Subject: Small router for school technology rooms

Hello,

We fit out technology rooms for a group of secondary schools. We need a three-axis CNC gantry router built onto a chest of drawers, so that machine, stock and tools share one place. We expect to take 20 a year. Pupils will cut 6 mm plywood and acrylic, mostly in panels of 350 x 250 mm, and should be able to clamp a panel without tools.

Each machine stands in a bay that we screen off ourselves, 1200 mm wide and 700 mm deep with the drawers shut. The bed should lie between 700 and 860 mm above the floor and take 20 kg of stock. Two people must be able to carry the whole thing, so please stay under 55 kg. It must not tip with every drawer out and 5 kg in each.

The cutter should travel 600 x 250 mm, lift by 40 mm, move at 60 mm/s and turn at 8,000 rpm or more. Our cutters have 3.175 mm shanks. Under a side force of 20 N the cutter should give way by no more than 0.5 mm. Dust goes to the room's vacuum cleaner, which has a 32 mm nozzle.

The bay has a 230 V socket, and the drives may take 360 W in all. One stop at the front must cut every drive, and nothing may start again by itself when it is released. The rooms are dry and dusty, at 15 to 30 °C.

We will publish the design files. A school should be able to make most spares itself, with what an ordinary school workshop owns. We aim at 1,500 euros a machine, assembled, and there is no budget for tooling.

Regards

---

**What the bay and the panel ask**

The main load is 20 N sideways at the cutter. It acts far below whatever carries the cutter, so twist matters more than plain bending. The other loads are 200 N on the bed and the machine's own acceleration, which I set at 2 m/s². With no money for tooling and 20 machines a year, moulds and castings are out.

**Moving the gantry, not the stock**

A moving table would have to accelerate the stock: 20 kg x 2 m/s² = 40 N before it cuts anything. A moving gantry with its carriage is estimated at 7 kg, which needs 14 N, and the bed can then be the chest's fixed top.

Rails on top of the bed would allow short arms, but they would lie in the chips and bar the way for a sheet from the side. I put them on the chest's sides, with their mid-height 68 mm below the bed's surface. Each side has two 8 mm rods, 60 mm apart, and four ball bushings. The price is arms about 264 mm tall, in two pieces that meet near bed height.

**A beam that resists twist**

The carriage runs on two 12 mm rods above and one 10 mm rod below. If they were held only in the arms, 857 mm apart, the set would twist at about 140 N m/rad at mid-span, round a centre 108 mm above the cutter's tip. There 20 N x 108 mm turns it 0.015 rad, which together with the rods' bending moves the cutter 1.8 mm. That fails the 0.5 mm limit.

So a truss supports the rods: nine bays of 96 mm, 42 mm high and 60 mm deep. Each rod is screwed to a saddle in every bay, and the bushings are open ones that pass the saddles. An aluminium box beam would be stiffer for its size, but it would still need accurate saddles along its length, and few school workshops can mill them. The truss is made of flat printed panels, decks and bulkheads, with the left motor's wires inside.

**Force on each axis**

A 2 mm lead screw along X would have to turn at 1,800 rpm for 60 mm/s, and an 8 mm screw of this length whirls at about 1,000 rpm. Toothed belts avoid that and cost less. The X and Y motors travel and pull themselves along fixed 6 mm belts.

- X and Y motors: 0.42 N m x 1.13/1.7 A = 0.28 N m. On a 16-tooth pulley of 5.1 mm radius that is 55 N at the peak, and I rate it at 40 N.
- X needs 20 N for the cut and 5 N for 2.5 kg of carriage and slide.
- Y needs 20 + 14 = 34 N. One motor could supply that, but the far arm would lag. A cross shaft would travel with them and need a long slot in each side of the chest. So each arm has its own motor and home switch, and homing squares the gantry.
- Z carries about 10 N of slide, 20 N of cut and a 40 N anti-backlash preload. A motor in line would need a coupling and stand on top of the head. A 46:12 gear pair puts it behind the carriage plate and lets it run at 0.5 A: about 280 N rated, 400 N at the peak. The 2 mm lead holds the slide without power.

**A spindle in a printed housing**

Mounting the cutter on the motor's own shaft would put cutting loads on its bearings and its heat into the housing. Instead an ER11 chuck with an 8 mm shank runs in two 608 bearings, 57 mm apart. A wave spring preloads them and takes up growth as the housing warms. A brushless motor of 560 rpm/V drives it by belt: 560 x 24 V x 24/32 = 10,080 rpm without load. The motor hangs from a 3 mm aluminium plate with a 70 °C cut-out.

**Holding the sheet and clearing the dust**

Two rails cross the bed, each with two jaws on a dovetail. Knobs and levers lock them by hand. The rear jaws' leaning faces hold the sheet down on a loose 6 mm spoil board, which isn't drawn. Each rail is lapped from three sections, so that no printed piece is longer than 195 mm.

Two ducts end beside the cutter. Their 16 mm hoses arch over the gantry to a manifold with a 32 mm socket.

**Materials and processes**

Filament printing needs no tooling and suits school spares.

- PLA, the stiffest of the common filaments, makes the truss and clamps.
- PETG makes the arms, brackets and carriage, which seat motors, bearings and rods.
- ASA makes the slide and spindle pulley, for their heat.
- Flame-retardant ABS encloses the mains.

Close-fitting seats for rods and bearings are reamed or bored after printing. The chest is sawn and routed MDF with beech runners, and its two floor angles are sawn from 40 x 40 x 5 mm aluminium angle. Rods are cut from bought shafting. Bushings, motors, belts, chuck and supply are bought.

**Wires and the stop**

A cable chain at the bed's right edge carries the two Y cables. The spindle's supply and the X, Z and signal cables follow the hoses, so the truss needs no second chain. The stop button faces the operator from the bed's front right corner and breaks both mains poles ahead of the 24 V supply. Losing the 24 V also aborts the running job.

**Building and servicing**

The chest comes first, then the clamps, the Y rods and the lower arms with their belts. The truss is built bay by bay on its top rods. The carriage goes on before the second upper arm. That arm's foot is slotted 2 mm each way, to take up scatter in the chest's width. The X belt, the spindle's drive, the hoses and the wiring follow. Last, in its bay, the chest is screwed to the floor.

The X motor lifts out on its plate. A drawer comes out once its peg, held by two screws on the chest's left side, is removed. With the top drawer out, a 54 mm hole in each side of the chest gives a key access to the Y motor's screws.

**Against the brief**

- Bay: met. About 1,007 mm wide over the camera and the left motor's leads, and 625 mm deep from stop button to manifold.
- Bed height: met, 780 mm.
- Mass: not yet shown. The estimate is 45 to 50 kg, too close to 55 kg to rely on, so the first machine has to be weighed.
- 20 kg on the bed: met for strength, at 1 MPa in the 22 mm top, as MDF breaks at about 20 MPa. Alone, the top would sag up to 1.8 mm; the front rail and back reduce that. Heavy stock should come off before fine work.
- Tipping: met by estimate. With all three drawers 300 mm out the chest stands on its own: 32 kg of open, loaded drawers lie about 110 mm ahead of the toe board's edge, against at least 28 kg about 230 mm behind it. The toe board raises the margin from about 1.4 to 1.8. With the 5 kg 150 mm further forward in each it is only 28 x 230 / (32 x 110 + 15 x 150) = 1.1, too little without the floor angles below. At about 390 mm the chest would tip, so a peg through its left side stops each drawer at 300 mm. How hard a pull the peg and its groove take is to be tested. Even with these stops, about 10 kg leaned on the open fronts would tip it, (28 x 230 - 32 x 110) / 300, and about 2 kg with the loads that far forward, so an angle at the rear of each side ties the chest to the floor. With 60 kg on the fronts the two angles hold down (60 x 300 + 32 x 110 + 15 x 150 - 28 x 230) / 420 = 41 kg, or about 200 N each. The school chooses screws that suit its floor, and until they are in, only one drawer may be open at a time, and nobody may lean on it.
- Travel and lift: met, 697 x 297 x 46 mm even if the switches trip at first touch.
- Speed: met in X and Y, at 80 mm/s. Missed in Z, which is slow at 6 mm/s, so a 40 mm lift takes 7 s. Would the schools accept that? A steeper screw would be faster, but might let the slide sink without power.
- Spindle speed under load: to be tested.
- 0.5 mm at 20 N: to be tested. Truss and rods alone are estimated at 0.35 mm; arms, slide and belts add to it. Only 0.15 mm is left for them, so their share has to be worked out first.
- Panels and clamping by hand: met for size, with 387 mm between the jaws as set, but missed for a safe hold until the clamp knob lands sooner. In a through cut the ducts keep the cutter about 36 mm from a jaw's face. The lifted cutter clears the jaws by only about 1 mm where its switch may trip. One set slightly low would strike them, so the jaws must be made lower.
- Cutters: met, by a 3.175 mm collet. Vacuum nozzle: the socket is drawn at 32 mm without play, so its bore has to be matched to the room's nozzle. Suction through two 12.4 mm bores is to be tested.
- 230 V: met. 360 W: to be measured. The spindle's 24 V x 12 A = 288 W leaves 72 W for the steppers, but a supply rated at 15 A may give more before it cuts off. Its own losses come on top.
- Stop and restart: met only if the bay's screen, when shut, leaves the button within reach.
- Dust and 15 to 30 °C: to be tested. The bushings are sealed, but the rods and belts have no covers.
- School spares: met for most printed pieces. Those of ASA and ABS need an enclosed printer, and the slide and the carriage's head and foot need their bearing seats bored. Each X rod has nine M3 holes through its hard case; whether a school can drill them has to be tried.
- Cost: not costed. Parts, printing and assembly have to be priced against the 1,500 euros before release. Printing without tooling, belts, standard steppers and sawn board serve it.

Other weak spots: lost steps go unnoticed, as there are no encoders. The Y motors' PETG seats are estimated to reach 63 °C and need a test. A clamp knob turned fully home loads its rail close to the limit of PLA. A broken rail would free the sheet under the cutter, so the knob must land sooner, at a load to be worked out from PLA's creep and the grip that the cut needs. The machine has no guard of its own and relies on the bay's screen. Guarding is missed until opening that screen cuts every drive, by a switch wired in with the stop. The switch's place and cable have to be worked out with the schools, who build the screen. The screen needs a lock too if a test shows that a hand can reach the cutter before it has run down.

**What holds up the release**

The model that follows has neither the clamp knob's earlier landing, nor the lower jaws, nor the screen's switch yet. All three hold up its release, as do the open sums and tests above; the slow lift waits only for the schools' answer.

design.py (build123d, millimetres) builds the pieces and their assembly, and ends with product, the parts list, where each made piece names the folder of its shop programs. Its other words: bodies: what moves as one, the first standing still; joins: how the copies of a body hold; joints: a tree, each at 0 in the pose drawn; stops: copies that meet at the end of a range; loops: pins that close a linkage; couples: gears, screws, belts and cables; followers: pushed along until they touch; cables: drawn only; order: each copy with the way it comes from, and how far; show: about six seconds of the product at work; carries: the load of its use; yearly: how many are made in a year; spec: the ratings, loads, sizes and flows of such a product; drives: what moves each axis; tools: tool points with their payload. Part 1 of 5:

FILE: design.py
"""RBot: a printed three-axis gantry router, built onto a chest of drawers."""

import math
from collections import defaultdict
from contextlib import contextmanager
from functools import cache

from build123d import *


# ---------------------------------------------------------------- sizes

# Screw holes and nut pockets
CLEAR_M3, CLEAR_M4, CLEAR_M5 = 3.4, 4.5, 5.5
HEAD_ROOM = 6.4  # counterbore for an M3 or 2.9 mm head
PILOT_2, PILOT_29, PILOT_35 = 1.6, 2.3, 2.5  # for thread-forming screws of 2, 2.9 and 3.5 mm
INSERT_D, INSERT_L = 4, 4  # M3 heat-set insert
NUTS = {3: (5.5, 2.4), 4: (7, 3.2), 5: (8, 4.7)}  # ISO 4032: across flats, height
THIN_NUT, THIN_NUT_M5, NUT_PLAY, LEAD_IN, SEAT_LEDGE = 1.5, 2.5, 0.2, 0.5, 0.3
THIN_NUT_SLOT = 2  # for an ISO 4035 M3 nut, which is up to 1.8 high
HEAD_GAP = 0.5  # under the head of a screw whose tip does the holding

# Fits on the diameter: reamed tight and free, inside bought units, and printed to push and to slide
PRESS, REAMED, SLIP, PUSH, LOOSE = 0.1, 0.02, 0.1, 0.2, 0.3

# Chest
CHEST_W, CHEST_D, BED_Z = 805, 483, 780
TOP_T, BOARD_T, FRONT_T, THIN_T = 22, 18, 22, 4
SIDE_H, INNER_W = BED_Z - TOP_T, CHEST_W - 2 * BOARD_T
CASE_FRONT, CASE_BACK = FRONT_T - CHEST_D / 2, CHEST_D / 2
DRAWER_H, FINGER_GAP, FRONT_LAND = 200, 25, 8
DRAWER_ZS = [SIDE_H - k * (DRAWER_H + FINGER_GAP) for k in (1, 2, 3)]
RAIL_H, PLINTH_H = 46, DRAWER_ZS[-1]
BACK_Y, GROOVE_W, BACK_GROOVE = 233, 4.2, 8
CROSS_BOARDS = [(CASE_FRONT + BOARD_T / 2, z + DRAWER_H + FINGER_GAP - RAIL_H / 2, RAIL_H) for z in DRAWER_ZS]
CROSS_BOARDS += [(y, PLINTH_H / 2, PLINTH_H) for y in (CASE_FRONT + BOARD_T / 2, BACK_Y - 14)]  # y, z, height
DOWEL_D, DOWEL_L, DOWEL_FACE, DOWEL_EDGE, DOWEL_INSET = 6, 30, 11, 20, 12
TOP_DOWEL_YS = (-180, 0, 180)
BOX_W, BOX_L, BOX_H, BOX_T, BOX_Z = 760, 430, 150, 12, 12  # drawer box
BOX_DOWEL_ZS, BOTTOM_Z, BOTTOM_GROOVE, BOX_BACK_Y = (35, 125), 12, 5, 412
RUNNER_T, RUNNER_H, RUNNER_L, RUNNER_Z, RUNNER_GROOVE, RUNNER_PLAY = 10, 15, 400, 80, 6, 0.5
RUNNER_SCREW_YS = (-150, 150)
DRAWER_REACH, PEG_Y, PEG_Z, PEG_D, PEG_PLAY, PEG_FOOT = 300, -150, 45, 16, 2, 5  # a peg through the left side stops each drawer
PEG_L, PEG_SCREWS = BOARD_T + (INNER_W - BOX_W) / 2 + RUNNER_GROOVE - 1, (-17, 17)
ANGLE_Y, ANGLE_W, ANGLE_T, ANGLE_SCREWS, ANGLE_HOLE = 180, 40, 5, [(-12, 28), (12, 28)], (6.5, 25)  # the hole for the floor screw: diameter, distance from the chest
TOE_SIZE = (CHEST_W, FRONT_T, PLINTH_H - 3)
SERVICE_Y, SERVICE_D = 60, 54  # a hole in each side, through which a key reaches the Y drive's screws

# NEMA 17 stepper, 16-tooth GT2 pulley and 623 idlers; heights count from the belt's middle toward the motor
MOTOR_W, MOTOR_CORNER, MOTOR_HOLES, MOTOR_PILOT, PILOT_H = 42, 4, 31, 22, 2
CAP_FRONT, STACK_L, CAP_REAR = 8, 23, 9
SHAFT_D, SHAFT_L, SHAFT_FLAT = 5, 24, 2
MOTOR_SCREWS = [(u * MOTOR_HOLES / 2, v * MOTOR_HOLES / 2) for u in (-1, 1) for v in (-1, 1)]
BELT_W, BELT_PITCH, BELT_BACK, BELT_LAND, BELT_TOOTH = 6, 2, 0.38, 0.25, 0.75
PULLEY_TEETH, PULLEY_FLANGE = 16, 13  # 32 mm a turn
PULLEY_R = PULLEY_TEETH * BELT_PITCH / math.tau
IDLER_D, IDLER_W = 10, 4
IDLER_X = PULLEY_R + BELT_BACK + IDLER_D / 2
PLATE_FACE, MOTOR_FACE, SCREW_SEAT, PULLEY_SCREW = 4.5, 14, 9.5, 7
KEEPER_L, KEEPER_W, KEEPER_T, KEEPER_OFFSET, IDLER_BOSS = 46, 9, 3, -1.3, (5.2, 1)
KEEPER_Z = -IDLER_W - IDLER_BOSS[1] - KEEPER_T
GRIP_L, GRIP_W, GRIP_TEETH, GRIP_NUT, GRIP_PLAY = 18, 9, 5, 12, 0.4

# Linear ball bushings: bore, outside, length
LM8, LM10, LM12, OPEN_ANGLE = (8, 15, 24), (10, 19, 29), (12, 21, 30), 80  # those on the truss are open
LM8_GROOVES, FIXING_HOLE = (17.5, 1.1, 14.3), (2.5, 1.5)  # over both grooves, their width and diameter; the hole in an open bushing's back
LOCK_L = 6.5  # the screw that keeps each bushing
SHOULDER_D = 19  # the bore of the shoulder behind a 608, which asks for 20 at most
BEARING_608, BEARING_623 = (8, 12.5, 13.1, 22, 7), (3, 5.2, 5.8, IDLER_D, IDLER_W)  # bore, over the inner ring, inside the seal, outside, width

# Y axis
Y_RANGE = (-137, 167)  # every range ends at a hard stop; its switch trips before that
Y_ROD_OUT, Y_ROD_GAP, Y_AXIS_Z, Y_BELT_DROP = 18, 60, 712, 12
Y_ROD_X = CHEST_W / 2 + Y_ROD_OUT
LEG_Y, LEG_L, LEG_TOP, LEG_BOTTOM, LEG_INNER, LEG_HEEL = 22, 100, 70, -46, 10, 30
FRONT_WALL_Y, REAR_WALL_Y = LEG_Y - LEG_L / 2 + Y_RANGE[0], LEG_Y + LEG_L / 2 + Y_RANGE[1]
BRACKET_R, BRACKET_WALL, BRACKET_DOME, BRACKET_FOOT, Y_SOCKET, Y_GRIP_SOCKET = 42, 8, 17, 5, 10, 4
FRONT_BRACKET_SCREWS = [(6, 39), (16, 39), (-18, 13), (-18, -17), (6, -47)]  # from the wall toward the gantry, height
REAR_BRACKET_SCREWS = [(14, 39), (36, 39), (14, -47), (36, -47)]
Y_ROD_L = REAR_WALL_Y - FRONT_WALL_Y + 2 * Y_SOCKET
Y_GRIP_YS = (FRONT_WALL_Y + GRIP_L - 2, REAR_WALL_Y - GRIP_L + 2)  # the grips' mouths
FIN_Z, LEFT_FIN, RIGHT_FIN = -60, (14, 34), (-LEG_L / 2, 0)  # the fins that trip the Y switches

# Truss and X axis; y and z count from the truss's axis
TRUSS_Y, TRUSS_Z = 60, 880
BAYS, BAY, TRUSS_H, TRUSS_D, BAR, STRUT, PANEL_T, DECK_WEB, NODE_DEPTH = 9, 96, 42, 60, 7, 6, 5, 4, 9
ROW, CORE_D = (TRUSS_H - BAR) / 2, TRUSS_D - 2 * PANEL_T
JOINT_XS = [(k - BAYS / 2) * BAY for k in range(BAYS + 1)]
BAY_XS = [x + BAY / 2 for x in JOINT_XS[:-1]]
BAY_NODES = [(-BAY / 4, ROW), (0, -ROW), (BAY / 4, ROW)]
TOP_ROD_Y, TOP_ROD_Z, LOW_ROD_Z, X_BELT_Z, X_MOTOR_Y = 21, 30, -27, 40, 32.5
ARM_X, ARM_W, ARM_TOP, ARM_POCKET, X_SOCKET, LOW_SOCKET, X_GRIP_SOCKET = JOINT_XS[-1] - BAR / 2, 36, 50, 28, 34, 30, 24
ARM_FOOT = Y_AXIS_Z + LEG_TOP - TRUSS_Z
ARM_TOE, ARM_HEEL = LEG_Y - LEG_L / 2 - TRUSS_Y, LEG_Y + LEG_L / 2 + LEG_HEEL - TRUSS_Y
ARM_SCREW_XS = [ARM_W / 2 + k * 11.5 for k in (-1, 0, 1)]
ARM_SCREW_YS, ARM_SCREW_SEAT, LEG_NUT_Z, ROD_NUT_Z = (ARM_TOE + 10, ARM_HEEL - 6), 8, 61.5, 43
LEAD_HOLE = (LEG_Y - TRUSS_Y, -91)  # where the motor's lead leaves the arm
ROD_END_PLAY, ARM_FLOAT = 2, 2  # at each end of an X rod; and to each side under the right arm, for the chest's width
ARM_KEY_Y, ARM_KEY_L, ARM_KEY_H = ARM_TOE + 19, 16, 2.5  # a V key between the lower and the upper arm
X_ROD_L, LOW_ROD_L = (2 * (ARM_X + socket - ROD_END_PLAY) for socket in (X_SOCKET, LOW_SOCKET))
SADDLE_L, TOP_TAP, LOW_TAP, TAP_RUN_OUT = 16, 7, 5, 1.5  # each X rod is screwed to a saddle in the middle of every bay
CASE_DEPTH = 1.3  # the rods' hard case, which each tapped hole is counterbored through
DECK_STRUT, TENON_Y, TENON_SIZE, WINDOW_H = 7, 9, (3, 6, 2.4), 22
X_GRIP_X = ARM_X + 0.5
X_RANGE, DOG_XS = (-222, 482), (BAY_XS[0] - BAY / 4, BAY_XS[-1] - BAY / 4)

# Carriage and Z axis
CARRIAGE_X, CARRIAGE_W, PLATE_T, PLATE_BACK = -158, 88, 9, -33.5
SADDLE_LOW, SADDLE_TOP, SADDLE_BACK, SKIRT_Y, SKIRT_W = 21.8, 48.7, 54, 39, 44
X_PLATE_W, X_PLATE_EAR, X_PLATE_SCREWS = 59, 6.5, [(u * 25, X_MOTOR_Y + v * 16.5) for u in (-1, 1) for v in (-1, 1)]
FOOT_Z, HEAD_Z, FOOT_T, HEAD_T, SHELF_T, LEDGE = 843, 963, 10, 11, 4, 11
SCREW_Y, Z_ROD_X, Z_RANGE = 6, 35, (-11, 42)  # lifted, the cutter passes over the jaws
PLATE_Y = TRUSS_Y + PLATE_BACK - PLATE_T / 2 - SCREW_Y  # the plate's middle, behind the lead screw
PLATE_SCREW_XS, Z_SOCKET, LOCK_SINK, LOCK_Z, LOCK_NUT_Y = (-36, -18, 18, 36), 8, 2.5, 5, -6.7
Z_ROD_L = HEAD_Z - FOOT_Z + 2 * Z_SOCKET - 1
GEAR_MODULE, WHEEL_TEETH, PINION_TEETH, GEAR_PRESSURE, GEAR_HELIX, ADDENDUM, BACKLASH = 1.5, 46, 12, 25, 15, 0.9, 0.4
GEAR_Z, WHEEL_H, WHEEL_HUB, PINION_H, PINION_HUB = 983, 10, 8, 10, 7
GEAR_CENTRES = GEAR_MODULE * (WHEEL_TEETH + PINION_TEETH) / 2
LEAD_D, LEAD, LEAD_L, LEAD_FLAT = 8, 2, 155, 3  # T8 x 2 lead screw
FLANGE_D, FLANGE_T, FLANGE_PCD, FLANGE_SINK, NUT_BOSS, NUT_NECK, BACK_NUT_D = 22, 3.5, 16, 4.6, 10.2, 12, 14  # T8 flange nut
FLANGE_SCREWS = [(FLANGE_PCD / 2 * math.cos(a), FLANGE_PCD / 2 * math.sin(a)) for a in map(math.radians, (45, 135, 225, 315))]
COLLARS = {"small": (14, 6.5, 3), "large": (26, 8.5, 4)}  # diameter, height, set screw
COLLAR_NOSE, COLLAR_BORE, COLLAR_EDGE = (11, 0.5), 8.02, 0.3

# Slide and spindle; sizes count from the spindle's axis at the housing's underside
SPINDLE_Y, SLIDE_Z, HOUSING_D, SLIDE_H, BLOCK_Z, BLOCK_R = -21, 848, 37, 64, 6, 10.5
GUIDE_Y = SCREW_Y - SPINDLE_Y
EAR_X, EAR_Y, EAR_ZS, EAR_H, STRAP_T = 21, -16, (15, 39), 8, 6
ESC_X, ESC_SIZE = 26, (12, 22, 56)
PAD_X, PAD_Y, PAD_ROOT_X, PAD_ROOT_Z = (46.5, 86), (24.5, GUIDE_Y + BLOCK_R), 55, 30  # the slide's bracket for the motor mount
WIRE_EYE_X, WIRE_EYE_Y, WIRE_EYE_SIZE, WIRE_EYE_ROOM = 12, 17, (3, 8, 4.6), (4, 2.8)  # two eyes that lead the top switch's wires past the spindle
MOUNT_Z, MOUNT_T, MOUNT_BEND_R, MOUNT_FRONT, MOUNT_TRAVEL, MOUNT_NUT_Z, TAB_Z, JACK_Z = 72, 3, 3, 8, 3, 65, 57, 62
MOUNT_SCREWS = [(x, sum(PAD_Y) / 2) for x in (53, 76)]
BULLET_SIZE, BULLET_X, BULLET_YS, BULLET_Z = (3, 4.2, 0, 10), 37, (-14, -8, -2), 75  # the connectors in the motor's leads
VENT_D, VENT_R, THERMOSTAT_AT, THERMOSTAT_SIZE = 6, 11, (50, 17.5), (7, 13, 3.5)
OUTRUNNER_AT, OUTRUNNER_D, OUTRUNNER_L, OUTRUNNER_BASE = (70, 5), 35, 42, 7
OUTRUNNER_SCREWS = [(-12.5, 0), (12.5, 0), (0, -9.5), (0, 9.5)]  # the 19 and 25 mm pattern of 35 mm outrunners
T_PITCH, T_LAND, T_BELT_W, T_BELT_T, T_BELT_Z, SPINDLE_TEETH, DRIVER_TEETH = 2.5, 0.27, 10, 0.6, 86, 32, 24  # T2.5 belt
T_TOOTH, T_GROOVE = (1.5, 0.7, 40), (1.83, 1, 50)  # DIN 7721, the belt's tooth and the pulley's groove: width, depth, angle between the flanks
SPINDLE_PULLEY_Z, SPINDLE_HUB_D, SPINDLE_HUB_H, HUB_NUT_R, SHANK_FLAT = 73.5, 26, 7, 6, 3.5
SPACER, WAVE_SPRING = (8.1, 11), (8.2, 12, 0.7)  # bore, outside; the spring as fitted
SHANK_Z, SHANK_L, CHUCK_D, CHUCK_L, COLLET_NUT_Z, CUTTER_D, CUTTER_L, TIP_Z = -10, 100, 13, 31, -45, 3.175, 34, -57  # ER11 chuck

# Suction
DUCT_ROWS = [(-40, 18, -3, 12, 20), (-18, 27, -12, 15, 20), (8, 37, -23, 21, 22), (30, 44, -32, 25, 25)]  # z, x, y, width, depth
DUCT_WALL, CUFF_Z, CUFF_D, CUFF_H, CUFF_SPIGOT, LATCH_TURN = 1.6, 49, 24, 16, 6, 15
DUCT_X, DUCT_Y = DUCT_ROWS[-1][1:3]
HOSE_D, HOSE_ROOT, HOSE_BORE, HOSE_PITCH, HOSE_X, CLIP_H, CLIP_WALL = 16, 13.6, 12.4, 3.2, 14.5, 17, 3
HOSE_STOP, HOSE_BARB, LATCH_BARB = 2, 0.6, 0.8
HOSE_SOCKET, EYE_W, EYE_LANES = 12, 4.4, (-1.9, 1.1, 4.8, 8.9, 13)  # in a clip's eye: the spindle's two cores, and three cables
HOSE_RISE, REAR_Y = [(37, -36, 97), (22, -35, 136)], 320
# Sections of the pair of hoses, from the cutter to the manifold: x, y, z, lean to the rear, tilt to the left
FRONT_ARCH = [(0, -27, 179, 6, 0), (0, -11, 219, 30, 0), (0, 14, 266, 25, 0)]  # on the slide
CROWN = [(-140, 205, 1395, 85, 0), (-131, 305, 1315, 162, 0)]
REAR_ARCH = [(x, REAR_Y, z, 180, tilt) for x, z, tilt in ((-128, 1146, 0), (-115, 1045, 17), (-79, 969, 29), (-41, 905, 30))]
MANIFOLD_W, MANIFOLD_T, MANIFOLD_EARS, MANIFOLD_WALL, WEB_Z = 80, 5, (-34, 34), 2, (-15, -7)  # from the middle of the bed's rear edge
OUTLET_AT, OUTLET_D, OUTLET_L, INLET_Z = (58, REAR_Y - CHEST_D / 2, -24), 32, 30, 15

# Cable chain
LINKS, LINK_PITCH, LINK_W, LINK_H, CHEEK, LINK_PIN, LINK_GAP, LINK_BAR = 22, 18, 24, 13, 1.6, 5, 0.3, 1.5
LINK_BEND, LINK_SAG = 45, 5  # degrees between its stops
ANCHOR_H = 7
CHAIN_X, CHAIN_START, CHAIN_END = 390, (220, BED_Z + ANCHOR_H), (86, 830)
CHAIN_RADII, ANCHOR_SCREWS, CHAIN_END_SCREWS = (26, 32), (-5, -12), (8, 20)

# Tongues for cable ties, at both ends of the chain and of the hoses' arch
TONGUE_L, TONGUE_W, TONGUE_HEAD, TIE_W, TIE_T = 9, 18, 2, 2.5, 1
CHAIN_TIE, LOOP_TIE = (2, 6.6), (3, 7.2)  # the tongue's thickness, and the height inside the tie

# Clamp rails and jaws
CLAMP_XS, STRIP_W, STRIP_FOOT, STRIP_T, LAP_L, LAP_YS, LAP_SCREW_X = (-293, 160), 36, 31, 6.5, 12, (-92, 62), 9
HOOK_T, HOOK_DROP, HOOK_GAP, WINDOW_PITCH = 8, 29, 2.5, 22
LIP_L, LIP_GAP, JAW_LIFT, SPOIL_T, STOCK_T = 5.5, 0.5, 0.6, 6, 6
GRIP_PAD, SHOE_T, SHOE_DIMPLE, SHOE_RECESS = (16, 13.5, 1), 3.5, 1.5, 2.5  # a rubber pad's two diameters and its thickness, and its shoe
JAW_BACK, JAW_FACE, JAW_L, JAW_BASE, JAW_H, JAW_TOP, JAW_R, JAW_LEAN, JAW_LEDGE = -24, 33, 44, 17, 48, 11, 29, 9, 7
FRONT_JAW_YS, REAR_JAW_YS, LEVER_TURNS = (-179, -168), (92, 80), (105, 55, 75, -20)
LAP_NUT_Z, LEVER_D, LEVER_H, LEVER_L = 0.5, 15, 11.5, 22
KNOB_D, KNOB_L, LOOP_L, LOOP_T = 16, 16, 28, 5

# Camera
CAMERA_SIZE, CAMERA_AT, LENS_D = (36, 26, 32), (82, -52, 17), 15  # from the right arm's inner face on the truss's axis
CAMERA_BAR_T, CAMERA_BAR_H, CAMERA_SCREW_XS = 9, 12, (12, 28)

# Electrics, placed by (y, z) on the chest's right side
SWITCH_SIZE, SWITCH_HOLES, SWITCH_REACH = (12.8, 6.5, 5.8), 6.5, 6  # reach: from its holes to the lever's tip at the hard stop
SWITCH_PIVOT, SWITCH_LEVER_L, SWITCH_FREE = (-5.5, 5.2), 12.5, 20  # free, the tip stands 3.5 further out
SUPPLY_AT, SUPPLY_SIZE = (-120, 380), (115, 215, 30)
SUPPLY_SCREWS = [(u * 25, v * 75) for u in (-1, 1) for v in (-1, 1)]
CASE_WALL, CASE_EAR, MAINS_ROOF, GLAND_D = 2.4, 5, 4, 12
MAINS_AT, MAINS_SIZE, FUSE_AT, INLET_AT, STOP_GLAND = (-120, 520), (118, 110, 62), (5, -14), (32, 32), (-42, 32)
MAINS_GLANDS, MAINS_EARS = [(-2, 46), (-27, 46)], [(u * 68, v * 46) for u in (-1, 1) for v in (-1, 1)]
STOP_AT, STOP_SIZE, STOP_WALL, STOP_Z, STOP_GLAND_X = (-223, 761), (58, 48, 52), 4, 29, 11  # the stop's box, at the bed's front corner
STOP_SCREWS = [(u, BED_Z - TOP_T / 2 - STOP_AT[1]) for u in (-3, 19)]
STOP_LID_SCREWS = [(u * 26, v * 21) for u in (-1, 1) for v in (-1, 1)]
CONTROL_AT, CONTROL_SIZE = (110, 520), (140, 100, 46)
CONTROL_EARS = [(u * 79, v * 36) for u in (-1, 1) for v in (-1, 1)]
LID_SCREWS = [(u * 66.5, v * 46.5) for u in (-1, 1) for v in (-1, 1)]
CONTROL_GLAND_XS, CONTROL_GLAND_Z, FEED_GLAND_Y = [(k - 2.5) * 20 for k in range(6)], 28, -2
PCB_SIZE, PCB_T, PCB_Z = (120, 80), 1.6, 9
PCB_HOLES = [(u * 55, v * 35) for u in (-1, 1) for v in (-1, 1)]
PLUGS = {name: (x, 33) for name, x in (("left Y", -41), ("right Y", -24), ("Y limits", -7), ("signals", 10), ("X", 26), ("Z", 42))}
PLUGS |= {"supply": (-53, -14), "fan": (42, -33)}
USB_X, FAN_W, FAN_T, FAN_AT = 0, 40, 10, (0, 10)
FAN_SCREWS = [(FAN_AT[0] + u * 16, FAN_AT[1] + v * 16) for u in (-1, 1) for v in (-1, 1)]
STRIP_SIZE, STRIP_HOLES, ARM_STRIP_AT, CARRIAGE_STRIP_AT = (38, 14, 11), 32, (-22, -78), (37, 28)
Y_SWITCH_YS = [LEG_Y + fin + end + s * SWITCH_REACH for s, fin, end in zip((-1, 1), RIGHT_FIN, Y_RANGE)]
HOME_SWITCH_Y = LEG_Y + LEFT_FIN[1] + Y_RANGE[1] + SWITCH_REACH  # on the left side; it squares the gantry
X_SWITCH_AT, LOW_SWITCH_X, LOW_SWITCH_Z, TOP_SWITCH_X, TOP_SWITCH_Z = (SKIRT_W / 2 - SWITCH_REACH, 12), 24, -SWITCH_REACH, -21, 69.4

# ---------------------------------------------------------------- features

X, Y, Z = Vector(1, 0, 0), Vector(0, 1, 0), Vector(0, 0, 1)
ON_BASE = (Align.CENTER, Align.CENTER, Align.MIN)
CUT, BOTH = Mode.SUBTRACT, (-1, 1)


def frame(at, z=Z, x=None):
    return Plane(origin=at, z_dir=z, x_dir=x).location


def span(size, middle=0):
    return middle - size / 2, middle + size / 2


def polar(r, degrees):
    return r * math.cos(math.radians(degrees)), r * math.sin(math.radians(degrees))


def block(x, y, z, mode=Mode.ADD):
    """A box between two values on each axis."""
    with Locations(tuple(sum(s) / 2 for s in (x, y, z))):
        Box(*(abs(b - a) for a, b in (x, y, z)), mode=mode)


def prism(plane, corners, length, mode=Mode.ADD, both=False):
    """An outline of corners (u, v) or (u, v, radius), extruded off its plane."""
    with BuildSketch(plane) as outline:
        Polygon(*(c[:2] for c in corners), align=None)
        for u, v, r in (c for c in corners if len(c) == 3):
            fillet(outline.vertices().sort_by_distance((u, v, 0))[0], r)
    extrude(outline.sketch, length, dir=plane.z_dir, both=both, mode=mode)


def turned(profile, mode=Mode.ADD):
    """A profile of (radius, z), revolved about z."""
    with BuildSketch(Plane.XZ) as section:
        Polygon(*profile, align=None)
    revolve(section.sketch, Axis.Z, mode=mode)


def bosses(d, length, along, *points, mode=Mode.ADD):
    with Locations(*(frame(p, along) for p in points)):
        Cylinder(d / 2, length, align=ON_BASE, mode=mode)


def holes(d, depth, along, *points):
    bosses(d, depth, along, *points, mode=CUT)


def countersinks(d, along, *points):
    with Locations(*(frame(p, along) for p in points)):
        Cone(d / 2, 0.5, d / 2 - 0.5, align=ON_BASE, mode=CUT)


def seats(d, depth, along, *points):
    """Bores with a lead-in, and a floor to stop on."""
    holes(d, depth, along, *points)
    countersinks(d + 2 * LEAD_IN, along, *points)


def hexagon(across_flats, height, at=Location(), mode=Mode.ADD):
    with BuildSketch(Plane(at)) as outline:
        RegularPolygon(across_flats / 2, 6, major_radius=False)
    extrude(outline.sketch, height, mode=mode)


def bearing_seats(table):
    """Seats of rods and bushings, from rows of (diameter, depth, along, points): a narrow ledge, and a cone below it that prints without support."""
    for d, depth, along, points in table:
        seats(d, depth, along, *points)
        countersinks(d - 2 * SEAT_LEDGE, along, *(Vector(p) + along * depth for p in points))


def shouldered_seats(table, length):
    """Seats of 608 bearings in a bore of that length, each with a flat shoulder behind the outer ring."""
    for d, depth, along, points in table:
        seats(d, depth, along, *points)
        holes(SHOULDER_D, length, along, *points)


def bushing_locks(table, bushing, outward):
    """Where the screws' heads lie that keep these bushings: the tip enters a closed one's inner groove, or an open one's fixing hole."""
    (_, d, length), (over, width, root) = bushing, LM8_GROOVES
    depth, r = ((length + over - width) / 2, root / 2) if bushing == LM8 else (length / 2, d / 2 - FIXING_HOLE[1])
    return [frame(Vector(p) + along * depth + out * (r + LOCK_L), out) for _, _, along, points in table for p, out in zip(points, outward)]


def lock_holes(places, counterbore):
    with Locations(*places):
        holes(PILOT_29, LOCK_L, -Z, (0, 0, 0))
        holes(HEAD_ROOM, counterbore, Z, (0, 0, -HEAD_GAP))


def slots(length, width, z, *points):
    """Slots along x, between two heights."""
    with BuildSketch(Plane.XY.offset(z[0])) as outline:
        with Locations(*points):
            SlotOverall(length, width)
    extrude(outline.sketch, z[1] - z[0], mode=CUT)


def tongue(at, thickness):
    """A tongue along +x with a head that keeps a cable tie on it; the cables lie on z = 0."""
    with Locations(at):
        block((-1, TONGUE_L), span(TONGUE_W), (-thickness, 0))
        block((TONGUE_L - TONGUE_HEAD, TONGUE_L), span(TONGUE_W + 2 * TONGUE_HEAD), (-thickness, 0))


def nut_slots(toward, length, *points):
    """Slots for M3 nuts that lie flat on the points, open toward a face."""
    flats, height = (size + NUT_PLAY for size in NUTS[3])
    with Locations(*(frame(p, Z, toward) for p in points)):
        block((-3.3, length), span(flats), (-NUT_PLAY, height - NUT_PLAY), CUT)


def drilled(table):
    """Holes from rows of (diameter, depth, along, points)."""
    for d, depth, along, points in table:
        holes(d, depth, along, *points)


def struts(width, *points):
    """Bars from point to point, in the sketch that is open."""
    for a, b in zip(points, points[1:]):
        SlotCenterPoint(((a[0] + b[0]) / 2, (a[1] + b[1]) / 2), b, width)


def idler_points(reach):
    """The idlers' axes, where the belt's run passes the motor's axis at that distance."""
    return [(s * IDLER_X, BELT_BACK + IDLER_D / 2 - reach) for s in BOTH]


def motor_seat(at, counterbore):
    """The seat of a stepper, with room for its pulley and its screws' heads."""
    with Locations(at):
        holes(MOTOR_PILOT + 0.4, PILOT_H + 0.2, -Z, (0, 0, MOTOR_FACE))
        holes(PULLEY_FLANGE + 1.5, 34, -Z, (0, 0, MOTOR_FACE))
        holes(CLEAR_M3, MOTOR_FACE - SCREW_SEAT, -Z, *((u, v, MOTOR_FACE) for u, v in MOTOR_SCREWS))
        holes(HEAD_ROOM, counterbore, -Z, *((u, v, SCREW_SEAT) for u, v in MOTOR_SCREWS))


def idler_seat(at, reach):
    """The bosses of two idlers, and the pocket of the keeper that holds their screws' other ends."""
    with Locations(at):
        holes(IDLER_D + 2, 24, -Z, *((u, v, PLATE_FACE) for u, v in idler_points(reach)))
        block(span(KEEPER_L + PUSH), span(KEEPER_W + PUSH, idler_points(reach)[0][1] + KEEPER_OFFSET), (-IDLER_W, -20), CUT)
        bosses(*IDLER_BOSS, Z, *((u, v, IDLER_W) for u, v in idler_points(reach)))
        holes(INSERT_D, INSERT_L + 1.5, Z, *((u, v, IDLER_W) for u, v in idler_points(reach)))


def belt_outline(teeth, play=0):
    """A straight GT2 belt from x = 0, its pitch line on y = 0 and its teeth toward -y."""
    land, tip = -BELT_LAND - play, -BELT_LAND - BELT_TOOTH - play
    flanks = [(-0.6 - play, land), (-0.35 - play, tip), (0.35 + play, tip), (0.6 + play, land)]
    toothed = [((k + 0.5) * BELT_PITCH + u, v) for k in range(teeth) for u, v in flanks]
    return [(0, BELT_BACK + play), (0, land), *toothed, (teeth * BELT_PITCH, land), (teeth * BELT_PITCH, BELT_BACK + play)]


def toothed_rim(teeth, radius, groove, z):
    """A GT2 pulley's rim between two heights."""
    with BuildSketch(Plane.XY.offset(z[0])) as rim:
        Circle(radius)
        with PolarLocations(radius - 0.15, teeth):
            Circle(groove / 2, mode=CUT)
    extrude(rim.sketch, z[1] - z[0])


def t_radius(teeth):
    return teeth * T_PITCH / math.tau - T_LAND


def t_form(width, depth, angle):
    """A T2.5 tooth or groove, from just outside x = 0 toward -x."""
    half = lambda x: width / 2 + x * math.tan(math.radians(angle / 2))
    return [(x, s * half(x)) for x, s in ((0.05, -1), (0.05, 1), (-depth, 1), (-depth, -1))]


def t_rim(teeth, z):
    """A T2.5 pulley's rim between two heights."""
    with BuildSketch(Plane.XY.offset(z[0])) as rim:
        Circle(t_radius(teeth))
        with PolarLocations(t_radius(teeth), teeth):
            Polygon(*t_form(*T_GROOVE), align=None, mode=CUT)
    extrude(rim.sketch, z[1] - z[0])


def helical_gear(teeth, height, hand, first):
    """Involute teeth, the first of them at that angle on the underside."""
    pitch_r = GEAR_MODULE * teeth / 2
    base_r, root_r, tip_r = pitch_r * math.cos(math.radians(GEAR_PRESSURE)), pitch_r - 1.25 * GEAR_MODULE, pitch_r + ADDENDUM * GEAR_MODULE
    involute = lambda r: math.degrees(math.tan(a := math.acos(min(base_r / r, 1))) - a)
    half = lambda r: 90 / teeth - math.degrees(BACKLASH / 4 / pitch_r) + involute(pitch_r) - involute(r)
    low_r = max(base_r, root_r)
    radii = (low_r, (low_r + tip_r) / 2, tip_r)
    with BuildSketch() as section:
        with BuildLine():
            for middle in (first + k * 360 / teeth for k in range(teeth)):
                for side in BOTH:
                    ThreePointArc(*(polar(r, middle + side * half(r)) for r in radii))
                Line(*(polar(tip_r, middle + side * half(tip_r)) for side in BOTH))
                gap = (middle + half(low_r), middle + 360 / teeth - half(low_r))
                undercut = [polar(root_r, a) for a in gap] if root_r < low_r else []
                Polyline(polar(low_r, gap[0]), *undercut, polar(low_r, gap[1]))
        make_face()
    twist = hand * math.degrees(height * math.tan(math.radians(GEAR_HELIX)) / pitch_r)
    add(Solid.extrude_linear_with_rotation(section.face(), (0, 0, 0), (0, 0, height), twist))


def switch_holes(at):
    """Pilots for a microswitch that lies at that place."""
    with Locations(at):
        holes(PILOT_2, 5, -Z, *((s * SWITCH_HOLES / 2, 0, 0) for s in BOTH))


def strip_holes(at):
    """Pilots for a terminal strip that lies at that place."""
    with Locations(at):
        holes(PILOT_29, 6.5, -Z, *((s * STRIP_HOLES / 2, 0, 0) for s in BOTH))


# Places within a piece that the assembly shares
LEG_DRIVE = frame((0, 0, 0), -X, -Y)
X_DRIVE = Pos(0, X_MOTOR_Y, X_BELT_Z)
X_SWITCHES = [frame((s * X_SWITCH_AT[0], SKIRT_Y, X_SWITCH_AT[1]), Y, s * Z) for s in BOTH]
LOW_SWITCH = frame((LOW_SWITCH_X, -LEDGE, LOW_SWITCH_Z), -Y, X)
TOP_SWITCH = frame((TOP_SWITCH_X, GUIDE_Y + 5, TOP_SWITCH_Z), -Y, X)
ARM_STRIP = frame((ARM_POCKET, *ARM_STRIP_AT), -X, Y)
CARRIAGE_STRIP = frame((*CARRIAGE_STRIP_AT, SADDLE_TOP), Z, Y)
ANCHOR_TONGUE = frame((CHAIN_START[0] - CHEST_D / 2, 0, CHAIN_TIE[0] - ANCHOR_H), Z, -X)
CHAIN_END_TONGUE = Pos(20, 0, CHAIN_TIE[0] - LINK_H / 2)
CARRIAGE_TONGUE = frame((CARRIAGE_W / 2 + 16, 44, SADDLE_TOP), Z, Y)
MANIFOLD_TONGUE = frame((0, 48, WEB_Z[1]), Y, Z)

# ---------------------------------------------------------------- chest

TOP_HOLES = [
    (DOWEL_D, DOWEL_FACE, Z, [(s * (CHEST_W - BOARD_T) / 2, y, -TOP_T) for s in BOTH for y in TOP_DOWEL_YS]),
    (PILOT_29, 13, -Z, [(CHAIN_X, CHAIN_START[0] - u, 0) for u in ANCHOR_SCREWS]),
    (PILOT_35, 22, -Y, [(x, CHEST_D / 2, -TOP_T / 2) for x in MANIFOLD_EARS]),
    (PILOT_35, 22, -X, [(CHEST_W / 2, STOP_AT[0] + u, -TOP_T / 2) for u, _ in STOP_SCREWS]),
]


@cache
def make_top():
    with BuildPart() as top:
        block(span(CHEST_W), span(CHEST_D), (-TOP_T, 0))
        drilled(TOP_HOLES)
    return top.part


def cross_dowel_zs(height):
    return [s * (height / 2 - DOWEL_INSET) for s in BOTH]


def bracket_screws():
    """The rod brackets' screws on a side of the chest, as (y, z)."""
    front = [(FRONT_WALL_Y + u, Y_AXIS_Z + v) for u, v in FRONT_BRACKET_SCREWS]
    return front, [(REAR_WALL_Y - u, Y_AXIS_Z + v) for u, v in REAR_BRACKET_SCREWS]


def side_holes(s):
    """The left (-1) or right (1) side: holes in its inner face, and those in its outer face and top edge."""
    outside = lambda points, middle=(0, 0): [(s * BOARD_T, middle[0] + y, middle[1] + z) for y, z in points]
    inner = [
        (DOWEL_D, DOWEL_FACE, s * X, [(0, y, z + dz) for y, z, h in CROSS_BOARDS for dz in cross_dowel_zs(h)]),
        (PILOT_35, 16, s * X, [(0, y, z + BOX_Z + RUNNER_Z) for y in RUNNER_SCREW_YS for z in DRAWER_ZS]),
    ]
    others = [
        (DOWEL_D, DOWEL_EDGE, -Z, [(s * BOARD_T / 2, y, SIDE_H) for y in TOP_DOWEL_YS]),
        (PILOT_35, 15, -s * X, outside(sum(bracket_screws(), []))),
        (PILOT_35, 15, -s * X, outside(ANGLE_SCREWS, (ANGLE_Y, 0))),
        (PILOT_2, 6, -s * X, outside([(y, Y_AXIS_Z + FIN_Z + v * SWITCH_HOLES / 2) for y in (Y_SWITCH_YS if s > 0 else [HOME_SWITCH_Y]) for v in BOTH])),
    ]
    if s > 0:
        others += [
            (PILOT_35, 15, -X, outside(MAINS_EARS, MAINS_AT) + outside(CONTROL_EARS, CONTROL_AT)),
            (CLEAR_M4, BOARD_T, -X, outside(SUPPLY_SCREWS, SUPPLY_AT)),
        ]
    else:
        others += [
            (PEG_D + LOOSE, BOARD_T, X, outside([(PEG_Y, z + BOX_Z + PEG_Z) for z in DRAWER_ZS])),
            (PILOT_35, 15, X, outside([(PEG_Y + u, z + BOX_Z + PEG_Z) for u in PEG_SCREWS for z in DRAWER_ZS])),
        ]
    return inner, others


def side(s):
    with BuildPart() as panel:
        block((0, s * BOARD_T), (CASE_FRONT, CASE_BACK), (0, SIDE_H))
        block((0, s * BACK_GROOVE), span(GROOVE_W, BACK_Y), (0, SIDE_H), CUT)
        holes(SERVICE_D, BOARD_T, s * X, (0, SERVICE_Y, Y_AXIS_Z))
        drilled(sum(side_holes(s), []))
    return panel.part


@cache
def make_left_side():
    return side(-1)


@cache
def make_right_side():
    return side(1)


def cross_board_holes(height):
    return [(DOWEL_D, DOWEL_EDGE, -s * X, [(s * INNER_W / 2, 0, z) for z in cross_dowel_zs(height)]) for s in BOTH]


def cross_board(height):
    with BuildPart() as board:
        Box(INNER_W, BOARD_T, height)
        drilled(cross_board_holes(height))
    return board.part


@cache
def make_front_rail():
    return cross_board(RAIL_H)


@cache
def make_plinth():
    return cross_board(PLINTH_H)


@cache
def make_toe_board():
    """It stands flush with the drawers' fronts, so that the chest stays up when all three are open."""
    with BuildPart() as board:
        Box(*TOE_SIZE, align=ON_BASE)
    return board.part


BACK_SIZE = (INNER_W + 2 * BACK_GROOVE - 1, THIN_T, SIDE_H)


@cache
def make_back():
    with BuildPart() as back:
        Box(*BACK_SIZE)
    return back.part


RUNNER_HOLES = [(0, y, 0) for y in RUNNER_SCREW_YS]
RUNNER_CLEAR, RUNNER_SINK = 3.7, 7.2


@cache
def make_runner():
    with BuildPart() as runner:
        block(span(RUNNER_H), span(RUNNER_L), (-RUNNER_T, 0))
        holes(RUNNER_CLEAR, RUNNER_T, -Z, *RUNNER_HOLES)
        countersinks(RUNNER_SINK, -Z, *RUNNER_HOLES)
    return runner.part


FRONT_SECTION = [(0, 0), (0, DRAWER_H - FRONT_T + FRONT_LAND), (FRONT_LAND - FRONT_T, DRAWER_H), (-FRONT_T, DRAWER_H), (-FRONT_T, 0)]
FRONT_HOLES = [(DOWEL_D, DOWEL_FACE, -Y, [(s * (BOX_W - BOX_T) / 2, 0, BOX_Z + z) for s in BOTH for z in BOX_DOWEL_ZS])]
BOTTOM_SIZE = (BOX_W - 2 * BOX_T + 2 * BOTTOM_GROOVE - 1, BOX_BACK_Y - BOX_T / 2 + 2 * BOTTOM_GROOVE - 1, THIN_T)


@cache
def make_drawer_front():
    """Its top edge is bevelled behind as a finger pull."""
    with BuildPart() as front:
        prism(Plane.YZ, FRONT_SECTION, CHEST_W / 2, both=True)
        with BuildSketch(Plane.XZ):
            with Locations((0, BOX_Z + BOTTOM_Z)):
                SlotCenterToCenter(BOTTOM_SIZE[0] + 1, GROOVE_W)
        extrude(amount=BOTTOM_GROOVE, mode=CUT)
        drilled(FRONT_HOLES)
    return front.part


def drawer_side_holes(s):
    return [
        (DOWEL_D, DOWEL_EDGE, Y, [(0, 0, z) for z in BOX_DOWEL_ZS]),
        (DOWEL_D, BOX_T, -s * X, [(s * BOX_T / 2, BOX_BACK_Y, z) for z in BOX_DOWEL_ZS]),
    ]


RUNNER_SLOT = (RUNNER_Z - RUNNER_H / 2 - RUNNER_PLAY, RUNNER_Z + RUNNER_H / 2)


def drawer_side(s):
    with BuildPart() as board:
        block(span(BOX_T), (0, BOX_L), (0, BOX_H))
        block((s * BOX_T / 2, s * (BOX_T / 2 - RUNNER_GROOVE)), (0, BOX_L), RUNNER_SLOT, CUT)
        block((-s * BOX_T / 2, s * (BOTTOM_GROOVE - BOX_T / 2)), (0, BOX_L), span(GROOVE_W, BOTTOM_Z), CUT)
        drilled(drawer_side_holes(s))
        if s < 0:  # the groove that runs along the peg, and ends on it
            with BuildSketch(Plane.YZ.offset(-BOX_T / 2)):
                with Locations((PEG_Y - CASE_FRONT + (DRAWER_REACH - PEG_PLAY) / 2, PEG_Z)):
                    SlotOverall(DRAWER_REACH + PEG_D + PEG_PLAY, PEG_D + PEG_PLAY)
            extrude(amount=RUNNER_GROOVE, mode=CUT)
    return board.part


@cache
def make_left_drawer_side():
    return drawer_side(-1)


@cache
def make_right_drawer_side():
    return drawer_side(1)


BOX_BACK_W = BOX_W - 2 * BOX_T
BOX_BACK_HOLES = [(DOWEL_D, DOWEL_EDGE, -s * X, [(s * BOX_BACK_W / 2, 0, z) for z in BOX_DOWEL_ZS]) for s in BOTH]


@cache
def make_drawer_back():
    with BuildPart() as board:
        block(span(BOX_BACK_W), span(BOX_T), (0, BOX_H))
        block(span(BOX_BACK_W), (-BOX_T / 2, BOTTOM_GROOVE - BOX_T / 2), span(GROOVE_W, BOTTOM_Z), CUT)
        drilled(BOX_BACK_HOLES)
    return board.part


@cache
def make_drawer_bottom():
    with BuildPart() as bottom:
        Box(*BOTTOM_SIZE)
    return bottom.part


@cache
def make_drawer_stop():
    """A peg that reaches through the chest's left side into the drawer's groove. Its screws are undone from outside to take the drawer out."""
    with BuildPart() as stop:
        with BuildSketch():
            RectangleRounded(PEG_SCREWS[1] - PEG_SCREWS[0] + 12, PEG_D + 4, 3)
        extrude(amount=PEG_FOOT)
        bosses(PEG_D, PEG_L, -Z, (0, 0, 0))
        holes(3.8, PEG_FOOT, Z, *((u, 0, 0) for u in PEG_SCREWS))
    return stop.part


@cache
def make_floor_angle():
    """It ties a side of the chest to the floor; the floor's own screw is left off."""
    d, reach = ANGLE_HOLE
    with BuildPart() as angle:
        block(span(ANGLE_W), (0, ANGLE_W), (0, ANGLE_T))
        block(span(ANGLE_W), (0, ANGLE_T), (0, ANGLE_W))
        holes(3.8, ANGLE_T, Z, *((u, v, 0) for u, v in ANGLE_SCREWS))
        holes(d, ANGLE_T, Y, (0, 0, reach))
    return angle.part


# ---------------------------------------------------------------- rods

def rod_taps(d, length):
    """The mouths of an X rod's M3 holes, one in the middle of each bay"""
    return [(d / 2, 0, length / 2 + x) for x in BAY_XS]


def rod(d, length, tapped=0):
    with BuildPart() as shaft:
        turned([(0, 0), (d / 2 - LEAD_IN, 0), (d / 2, LEAD_IN), (d / 2, length - LEAD_IN), (d / 2 - LEAD_IN, length), (0, length)])
        if tapped:
            holes(CLEAR_M3, CASE_DEPTH, -X, *rod_taps(d, length))
            holes(3, tapped, -X, *rod_taps(d, length))
            holes(2.5, tapped + TAP_RUN_OUT, -X, *rod_taps(d, length))
    return shaft.part


@cache
def make_y_rod():
    return rod(LM8[0], Y_ROD_L)


@cache
def make_top_rod():
    return rod(LM12[0], X_ROD_L, TOP_TAP)


@cache
def make_low_rod():
    return rod(LM10[0], LOW_ROD_L, LOW_TAP)


@cache
def make_z_rod():
    return rod(LM8[0], Z_ROD_L)


# ---------------------------------------------------------------- Y axis

def y_rod_seats(s, into):
    return [(LM8[0] + REAMED, Y_SOCKET, into, [(s * Y_ROD_OUT, 0, v * Y_ROD_GAP / 2) for v in BOTH])]


def rod_bracket(screws, foot_in):
    """A left bracket, the chest's side on x = 0 and the gantry toward +y: a half dome with two ribs that hold the rods."""
    rib, shelf, pocket_out, brow = Y_ROD_GAP / 2 - 8, Y_ROD_GAP / 2 + 6, 30, 14
    wall, nose, low, high = -BRACKET_WALL, -BRACKET_WALL - BRACKET_DOME, -52, SIDE_H - Y_AXIS_Z
    belt = (-Y_ROD_OUT, 0, -Y_BELT_DROP)
    with BuildPart() as bracket:
        with BuildSketch():
            with Locations((0, wall)):
                Ellipse(BRACKET_R, BRACKET_DOME)
            Rectangle(2 * BRACKET_R, 2 * BRACKET_WALL)
            Rectangle(BRACKET_R, -nose, align=Align.MAX, mode=Mode.INTERSECT)
        revolve(axis=Axis.Y)
        block((0, BRACKET_R), (0, nose), span(2 * BRACKET_R), CUT)
        block((-BRACKET_FOOT, -pocket_out), (wall, nose), span(2 * rib), CUT)
        block((-BRACKET_FOOT, -BRACKET_R), (-brow, nose), span(2 * rib), CUT)
        for s in BOTH:
            block((-BRACKET_FOOT, -BRACKET_R), (wall, nose), (s * shelf, s * BRACKET_R), CUT)
        prism(Plane.YZ, [(foot_in, low, 3), (foot_in, high, 2), (wall, high), (wall, shelf), (nose, rib, 12), (nose, -rib, 20), (-3, low, 6)], -BRACKET_FOOT)
        holes(3.8, BRACKET_FOOT, -X, *((0, u, v) for u, v in screws))
        bearing_seats(y_rod_seats(-1, -Y))
        block(span(GRIP_W + GRIP_PLAY, belt[0]), (0, -Y_GRIP_SOCKET), span(GRIP_W + GRIP_PLAY, belt[2]), CUT)
        holes(CLEAR_M3, BRACKET_WALL, -Y, belt)
    return bracket.part


def mirrored(piece, plane):
    with BuildPart() as other_hand:
        mirror(piece, about=plane)
    return other_hand.part


@cache
def make_front_left_bracket():
    return rod_bracket(FRONT_BRACKET_SCREWS, 21)


@cache
def make_front_right_bracket():
    return mirrored(make_front_left_bracket(), Plane.YZ)


@cache
def make_rear_left_bracket():
    return mirrored(rod_bracket(REAR_BRACKET_SCREWS, 42), Plane.XZ)


@cache
def make_rear_right_bracket():
    return mirrored(make_rear_left_bracket(), Plane.YZ)


LEG_SEATS = [(LM8[1], LM8[2], -s * Y, [(0, s * LEG_L / 2, v * Y_ROD_GAP / 2) for v in BOTH]) for s in BOTH]


def leg_locks(s):
    return bushing_locks(LEG_SEATS, LM8, (s * X, s * X))


def arm_key(at, length, play=0, mode=Mode.ADD):
    """The V key along x that seats an upper arm on its lower one, or its groove."""
    height = ARM_KEY_H + play
    prism(Plane.YZ.shift_origin((0, at[1], at[2])).offset(at[0]), [(-height, 0), (height, 0), (play + 0.5, height - 0.5), (-play - 0.5, height - 0.5)], length / 2, mode, both=True)


def lower_arm(fin):
    """A left one. Its origin lies on the motor's axis, in the plane of the two rods and the belt."""
    inner, outer = Y_ROD_X - ARM_X, Y_ROD_X - ARM_X - ARM_W
    end, tunnel, chamber, toe = LEG_L / 2, GRIP_W + 1.5, 19, Y_ROD_OUT - 1.5
    screw_ys = [TRUSS_Y + y - LEG_Y for y in ARM_SCREW_YS]
    with BuildPart() as arm:
        prism(Plane.XZ, [(LEG_INNER, LEG_BOTTOM, 9), (LEG_INNER, 33, 15), (inner, LEG_TOP - 3), (inner, LEG_TOP), (outer, LEG_TOP), (outer, 48, 25), (-10.5, LEG_BOTTOM, 9)], end, both=True)
        prism(Plane.YZ.offset(outer), [(end, LEG_TOP), (end + LEG_HEEL, LEG_TOP), (end + LEG_HEEL, 57), (end, 53)], ARM_W)
        block((-MOTOR_FACE, outer), span(MOTOR_W + 1), span(MOTOR_W + 1), CUT)
        prism(Plane.XZ.offset(-fin[1]), [(-4, LEG_BOTTOM + 2), (-4, FIN_Z - 7, 3), (toe, FIN_Z - 7), (toe, FIN_Z + 7), (3, FIN_Z + 7), (3, LEG_BOTTOM + 2)], fin[1] - fin[0])
        arm_key((inner - ARM_W / 2, TRUSS_Y + ARM_KEY_Y - LEG_Y, LEG_TOP), ARM_KEY_L)
        bearing_seats(LEG_SEATS)
        lock_holes(leg_locks(-1), ARM_W)
        holes(LM8[0] + 3, LEG_L, Y, *((0, -end, v * Y_ROD_GAP / 2) for v in BOTH))
        block((-PLATE_FACE - 0.7, tunnel / 2), span(LEG_L), span(tunnel, -Y_BELT_DROP), CUT)
        block(span(tunnel / 2), (-end, -end + 10), (-Y_BELT_DROP, LM8[1] / 2 + 2 - Y_ROD_GAP / 2), CUT)
        block((-PLATE_FACE, LEG_INNER), span(2 * chamber), (-Y_BELT_DROP - tunnel / 2, 9), CUT)
        motor_seat(LEG_DRIVE, SCREW_SEAT + LEG_INNER)
        idler_seat(LEG_DRIVE, Y_BELT_DROP)
        for y, way, reach in zip(screw_ys, (-Y, Y), (10, 6)):
            holes(CLEAR_M3, 14, -Z, *((inner - x, y, LEG_TOP) for x in ARM_SCREW_XS))
            nut_slots(way, reach, *((inner - x, y, LEG_NUT_Z) for x in ARM_SCREW_XS))
    return arm.part


@cache
def make_left_lower_arm():
    return lower_arm(LEFT_FIN)


@cache
def make_right_lower_arm():
    return mirrored(lower_arm(RIGHT_FIN), Plane.YZ)


@cache
def make_idler_keeper():
    """It holds the heads of two idlers' screws against the belt's pull, and keeps the belt on the idlers."""
    axles = [(s * IDLER_X, 0, KEEPER_T) for s in BOTH]
    with BuildPart() as keeper:
        block(span(KEEPER_L), span(KEEPER_W, KEEPER_OFFSET), (0, KEEPER_T))
        chamfer(keeper.edges().filter_by(Axis.Z), LEAD_IN)
        bosses(*IDLER_BOSS, Z, *axles)
        holes(3.2, KEEPER_T + IDLER_BOSS[1], Z, *((x, 0, 0) for x, _, _ in axles))
    return keeper.part


@cache
def make_belt_grip():
    """The belt's end lies in a toothed slot; a draw screw pulls on the nut behind it."""
    flats, height = (size + NUT_PLAY for size in NUTS[3])
    with BuildPart() as grip:
        block((0, GRIP_L), span(GRIP_W), span(GRIP_W))
        chamfer(grip.edges().group_by(Axis.X)[0] + grip.edges().group_by(Axis.X)[-1], LEAD_IN)
        prism(Plane.XY.offset(-BELT_W / 2), belt_outline(GRIP_TEETH), GRIP_W, CUT)
        block((GRIP_NUT - NUT_PLAY, GRIP_NUT - NUT_PLAY + height), span(flats), (-3.3, GRIP_W), CUT)
        holes(CLEAR_M3, GRIP_L - GRIP_TEETH * BELT_PITCH, -X, (GRIP_L, 0, 0))
    return grip.part


# ---------------------------------------------------------------- gantry

@cache
def make_truss_panel():
    """One bay's lattice. Its posts are half as thick, and lap those of the next panel, which is turned over."""
    posts = [(s * BAY / 2, 0) for s in BOTH]
    with BuildPart() as panel:
        with BuildSketch():
            Rectangle(BAY + BAR, TRUSS_H)
            Rectangle(BAY - BAR, TRUSS_H - 2 * BAR, mode=CUT)
            struts(STRUT, (-BAY / 2, -ROW), *BAY_NODES, (BAY / 2, -ROW))
        extrude(amount=PANEL_T)
        for x, _ in posts:
            block(span(BAR, x), span(TRUSS_H), (PANEL_T / 2, PANEL_T), CUT)
        holes(CLEAR_M3, PANEL_T, Z, *BAY_NODES, *((x, k * ROW) for x, _ in posts for k in (-1, 0, 1)))
    return panel.part


def deck(web, node_z):
    """The lattice that closes a bay, its inner face on z = 0. Tenons at both ends seat it in the bulkheads."""
    length, chord, (reach, width, height) = BAY - BAR - PUSH, 5, TENON_SIZE
    edge, heel = (CORE_D - DECK_STRUT) / 2, (length - DECK_STRUT) / 2
    with BuildSketch() as lattice:
        struts(DECK_STRUT - 0.2, (-heel, -edge), (-BAY / 4, edge), (0, -edge), (BAY / 4, edge), (heel, -edge))
        with GridLocations(length - DECK_WEB, 0, 2, 1):
            Rectangle(DECK_WEB, CORE_D)
    extrude(lattice.sketch, web)
    with BuildSketch() as chords:
        with GridLocations(0, CORE_D - chord, 1, 2):
            Rectangle(length, chord)
        with GridLocations(BAY / 4, CORE_D - NODE_DEPTH, 3, 2):
            Rectangle(BAR, NODE_DEPTH)
    extrude(chords.sketch, BAR)
    with BuildSketch() as tenons:
        with GridLocations(length, 2 * TENON_Y, 2, 2):
            RectangleRounded(2 * reach, width, 1)
    extrude(tenons.sketch, height)
    for s in BOTH:
        holes(PILOT_29, NODE_DEPTH, -s * Y, *((x, s * CORE_D / 2, BAR / 2) for x, z in BAY_NODES if z == node_z))


def saddle(y, z, d, root, foot, crest):
    """A cradle for the rod of that diameter at (y, z), narrow enough for the open bushings to pass, and the hole for the rod's screw."""
    prism(Plane.YZ, [(y - foot / 2, root), (y + foot / 2, root), (y + crest / 2, z - d / 2 + 1), (y - crest / 2, z - d / 2 + 1)], SADDLE_L / 2, both=True)
    holes(d, SADDLE_L, X, (-SADDLE_L / 2, y, z))
    holes(3.2, z, Z, (0, y, 0))


DECK_Z = TRUSS_H / 2 - BAR


@cache
def make_top_deck():
    with BuildPart() as lattice:
        deck(BAR, ROW)
        for s in BOTH:
            block(span(SADDLE_L), (s * CORE_D / 2, s * (CORE_D / 2 - NODE_DEPTH)), (0, BAR))
            saddle(s * TOP_ROD_Y, TOP_ROD_Z - DECK_Z, LM12[0], BAR, 8, 6)
    return lattice.part

@cache
def make_low_deck():
    """Its struts are thinner than its chords, so that the low bushings pass."""
    with BuildPart() as lattice:
        block(span(SADDLE_L), span(CORE_D), (0, DECK_WEB))
        deck(DECK_WEB, -ROW)
        saddle(0, -LOW_ROD_Z - DECK_Z, LM10[0], DECK_WEB, 7.6, 5.2)
    return lattice.part


@cache
def make_bulkhead():
    """The frame at each lap, with a saddle for each of the three rods and mortises for the decks; the wires pass through it."""
    window, (_, width, height) = CORE_D - 2 * NODE_DEPTH, TENON_SIZE
    with BuildPart() as bulkhead:
        with BuildSketch():
            Rectangle(CORE_D, TRUSS_H)
            RectangleRounded(window, WINDOW_H, 4, mode=CUT)
            with Locations((0, -TRUSS_H / 2)):
                Rectangle(window, 2 * (BAR - DECK_WEB), mode=CUT)
            with GridLocations(2 * TENON_Y, 2 * DECK_Z + height, 2, 2):
                Rectangle(width + PUSH, height + PUSH, mode=CUT)
            with Locations(*((s * TOP_ROD_Y, TOP_ROD_Z - LM12[0] / 2) for s in BOTH)):
                Rectangle(5, 8)
            with Locations((0, LOW_ROD_Z + LM10[0] / 2 + 2)):
                Rectangle(4, 8)
            with Locations(*((s * TOP_ROD_Y, TOP_ROD_Z) for s in BOTH)):
                Circle(LM12[0] / 2, mode=CUT)
            with Locations((0, LOW_ROD_Z)):
                Circle(LM10[0] / 2, mode=CUT)
        extrude(amount=BAR / 2, both=True)
        for s in BOTH:
            holes(PILOT_29, NODE_DEPTH, -s * X, *((s * CORE_D / 2, k * ROW, 0) for k in (-1, 0, 1)))
    return bulkhead.part


def low_rod_seat(into):
    return [(LM10[0] + REAMED, LOW_SOCKET, into, [(0, 0, LOW_ROD_Z)])]


@cache
def make_left_upper_arm():
    """Its origin lies on the truss's axis, in its inner face. It is hollow toward the truss, and the wires run down inside."""
    half, knee, room = TRUSS_D / 2, -26, TRUSS_D / 2 - 12
    toe_top, floor = ARM_FOOT + 5, ARM_FOOT + 3
    with BuildPart() as arm:
        prism(Plane.YZ, [(-half, ARM_TOP, 4), (-half, knee, 12), (ARM_TOE, toe_top), (ARM_TOE, ARM_FOOT), (ARM_HEEL, ARM_FOOT), (ARM_HEEL, toe_top), (half, toe_top + 18, 15), (half, ARM_TOP, 4)], -ARM_W)
        prism(Plane.YZ, [(-room, room, 4), (-room, knee - 3, 10), (ARM_TOE + 24, floor + 2, 3), (half - 7, floor + 2, 4), (half - 7, knee - 6), (room, knee + 4), (room, room, 4)], -ARM_POCKET, CUT)
        bosses(LM10[0] + 6, ARM_POCKET, -X, (0, 0, LOW_ROD_Z))
        with BuildSketch(Plane.YZ.offset(-ARM_POCKET)):
            struts(4, (0, LOW_ROD_Z), (half - 5, floor + 16))
            struts(4, (0, LOW_ROD_Z), (-half + 4, knee - 9))
        extrude(amount=6)
        seats(LM12[0] + LOOSE, X_SOCKET, -X, *((0, s * TOP_ROD_Y, TOP_ROD_Z + LOOSE / 2) for s in BOTH))  # set screws hold the rods down
        bearing_seats(low_rod_seat(-X))
        block((0, -X_GRIP_SOCKET), span(GRIP_W + GRIP_PLAY), span(GRIP_W + GRIP_PLAY, X_BELT_Z), CUT)
        holes(CLEAR_M3, ARM_W, -X, (0, 0, X_BELT_Z))
        holes(8, ARM_W - ARM_POCKET + 4, X, (-ARM_W, LEAD_HOLE[0], LEAD_HOLE[1]))
        for s in BOTH:
            block((0, -BAR), (s * half, s * (half - PANEL_T / 2)), span(TRUSS_H), CUT)
            holes(PILOT_29, 14, -s * Y, *((-BAR / 2, s * half, k * ROW) for k in (-1, 0, 1)))
            holes(CLEAR_M3, ARM_TOP - TOP_ROD_Z, -Z, *((-x, s * TOP_ROD_Y, ARM_TOP) for x in ARM_SCREW_XS))
            nut_slots(s * Y, half - TOP_ROD_Y, *((-x, s * TOP_ROD_Y, ROD_NUT_Z) for x in ARM_SCREW_XS))
        holes(CLEAR_M3, ARM_SCREW_SEAT, Z, *((-x, y, ARM_FOOT) for x in ARM_SCREW_XS for y in ARM_SCREW_YS))
        holes(HEAD_ROOM, 20, Z, *((-x, y, ARM_FOOT + ARM_SCREW_SEAT) for x in ARM_SCREW_XS for y in ARM_SCREW_YS))
        arm_key((-ARM_W / 2, ARM_KEY_Y, ARM_FOOT), ARM_KEY_L + 2 * PUSH, PUSH, CUT)
    return arm.part


CABLE_WINDOW = (13, -70)  # x and z of the trunk cables in the right arm's back
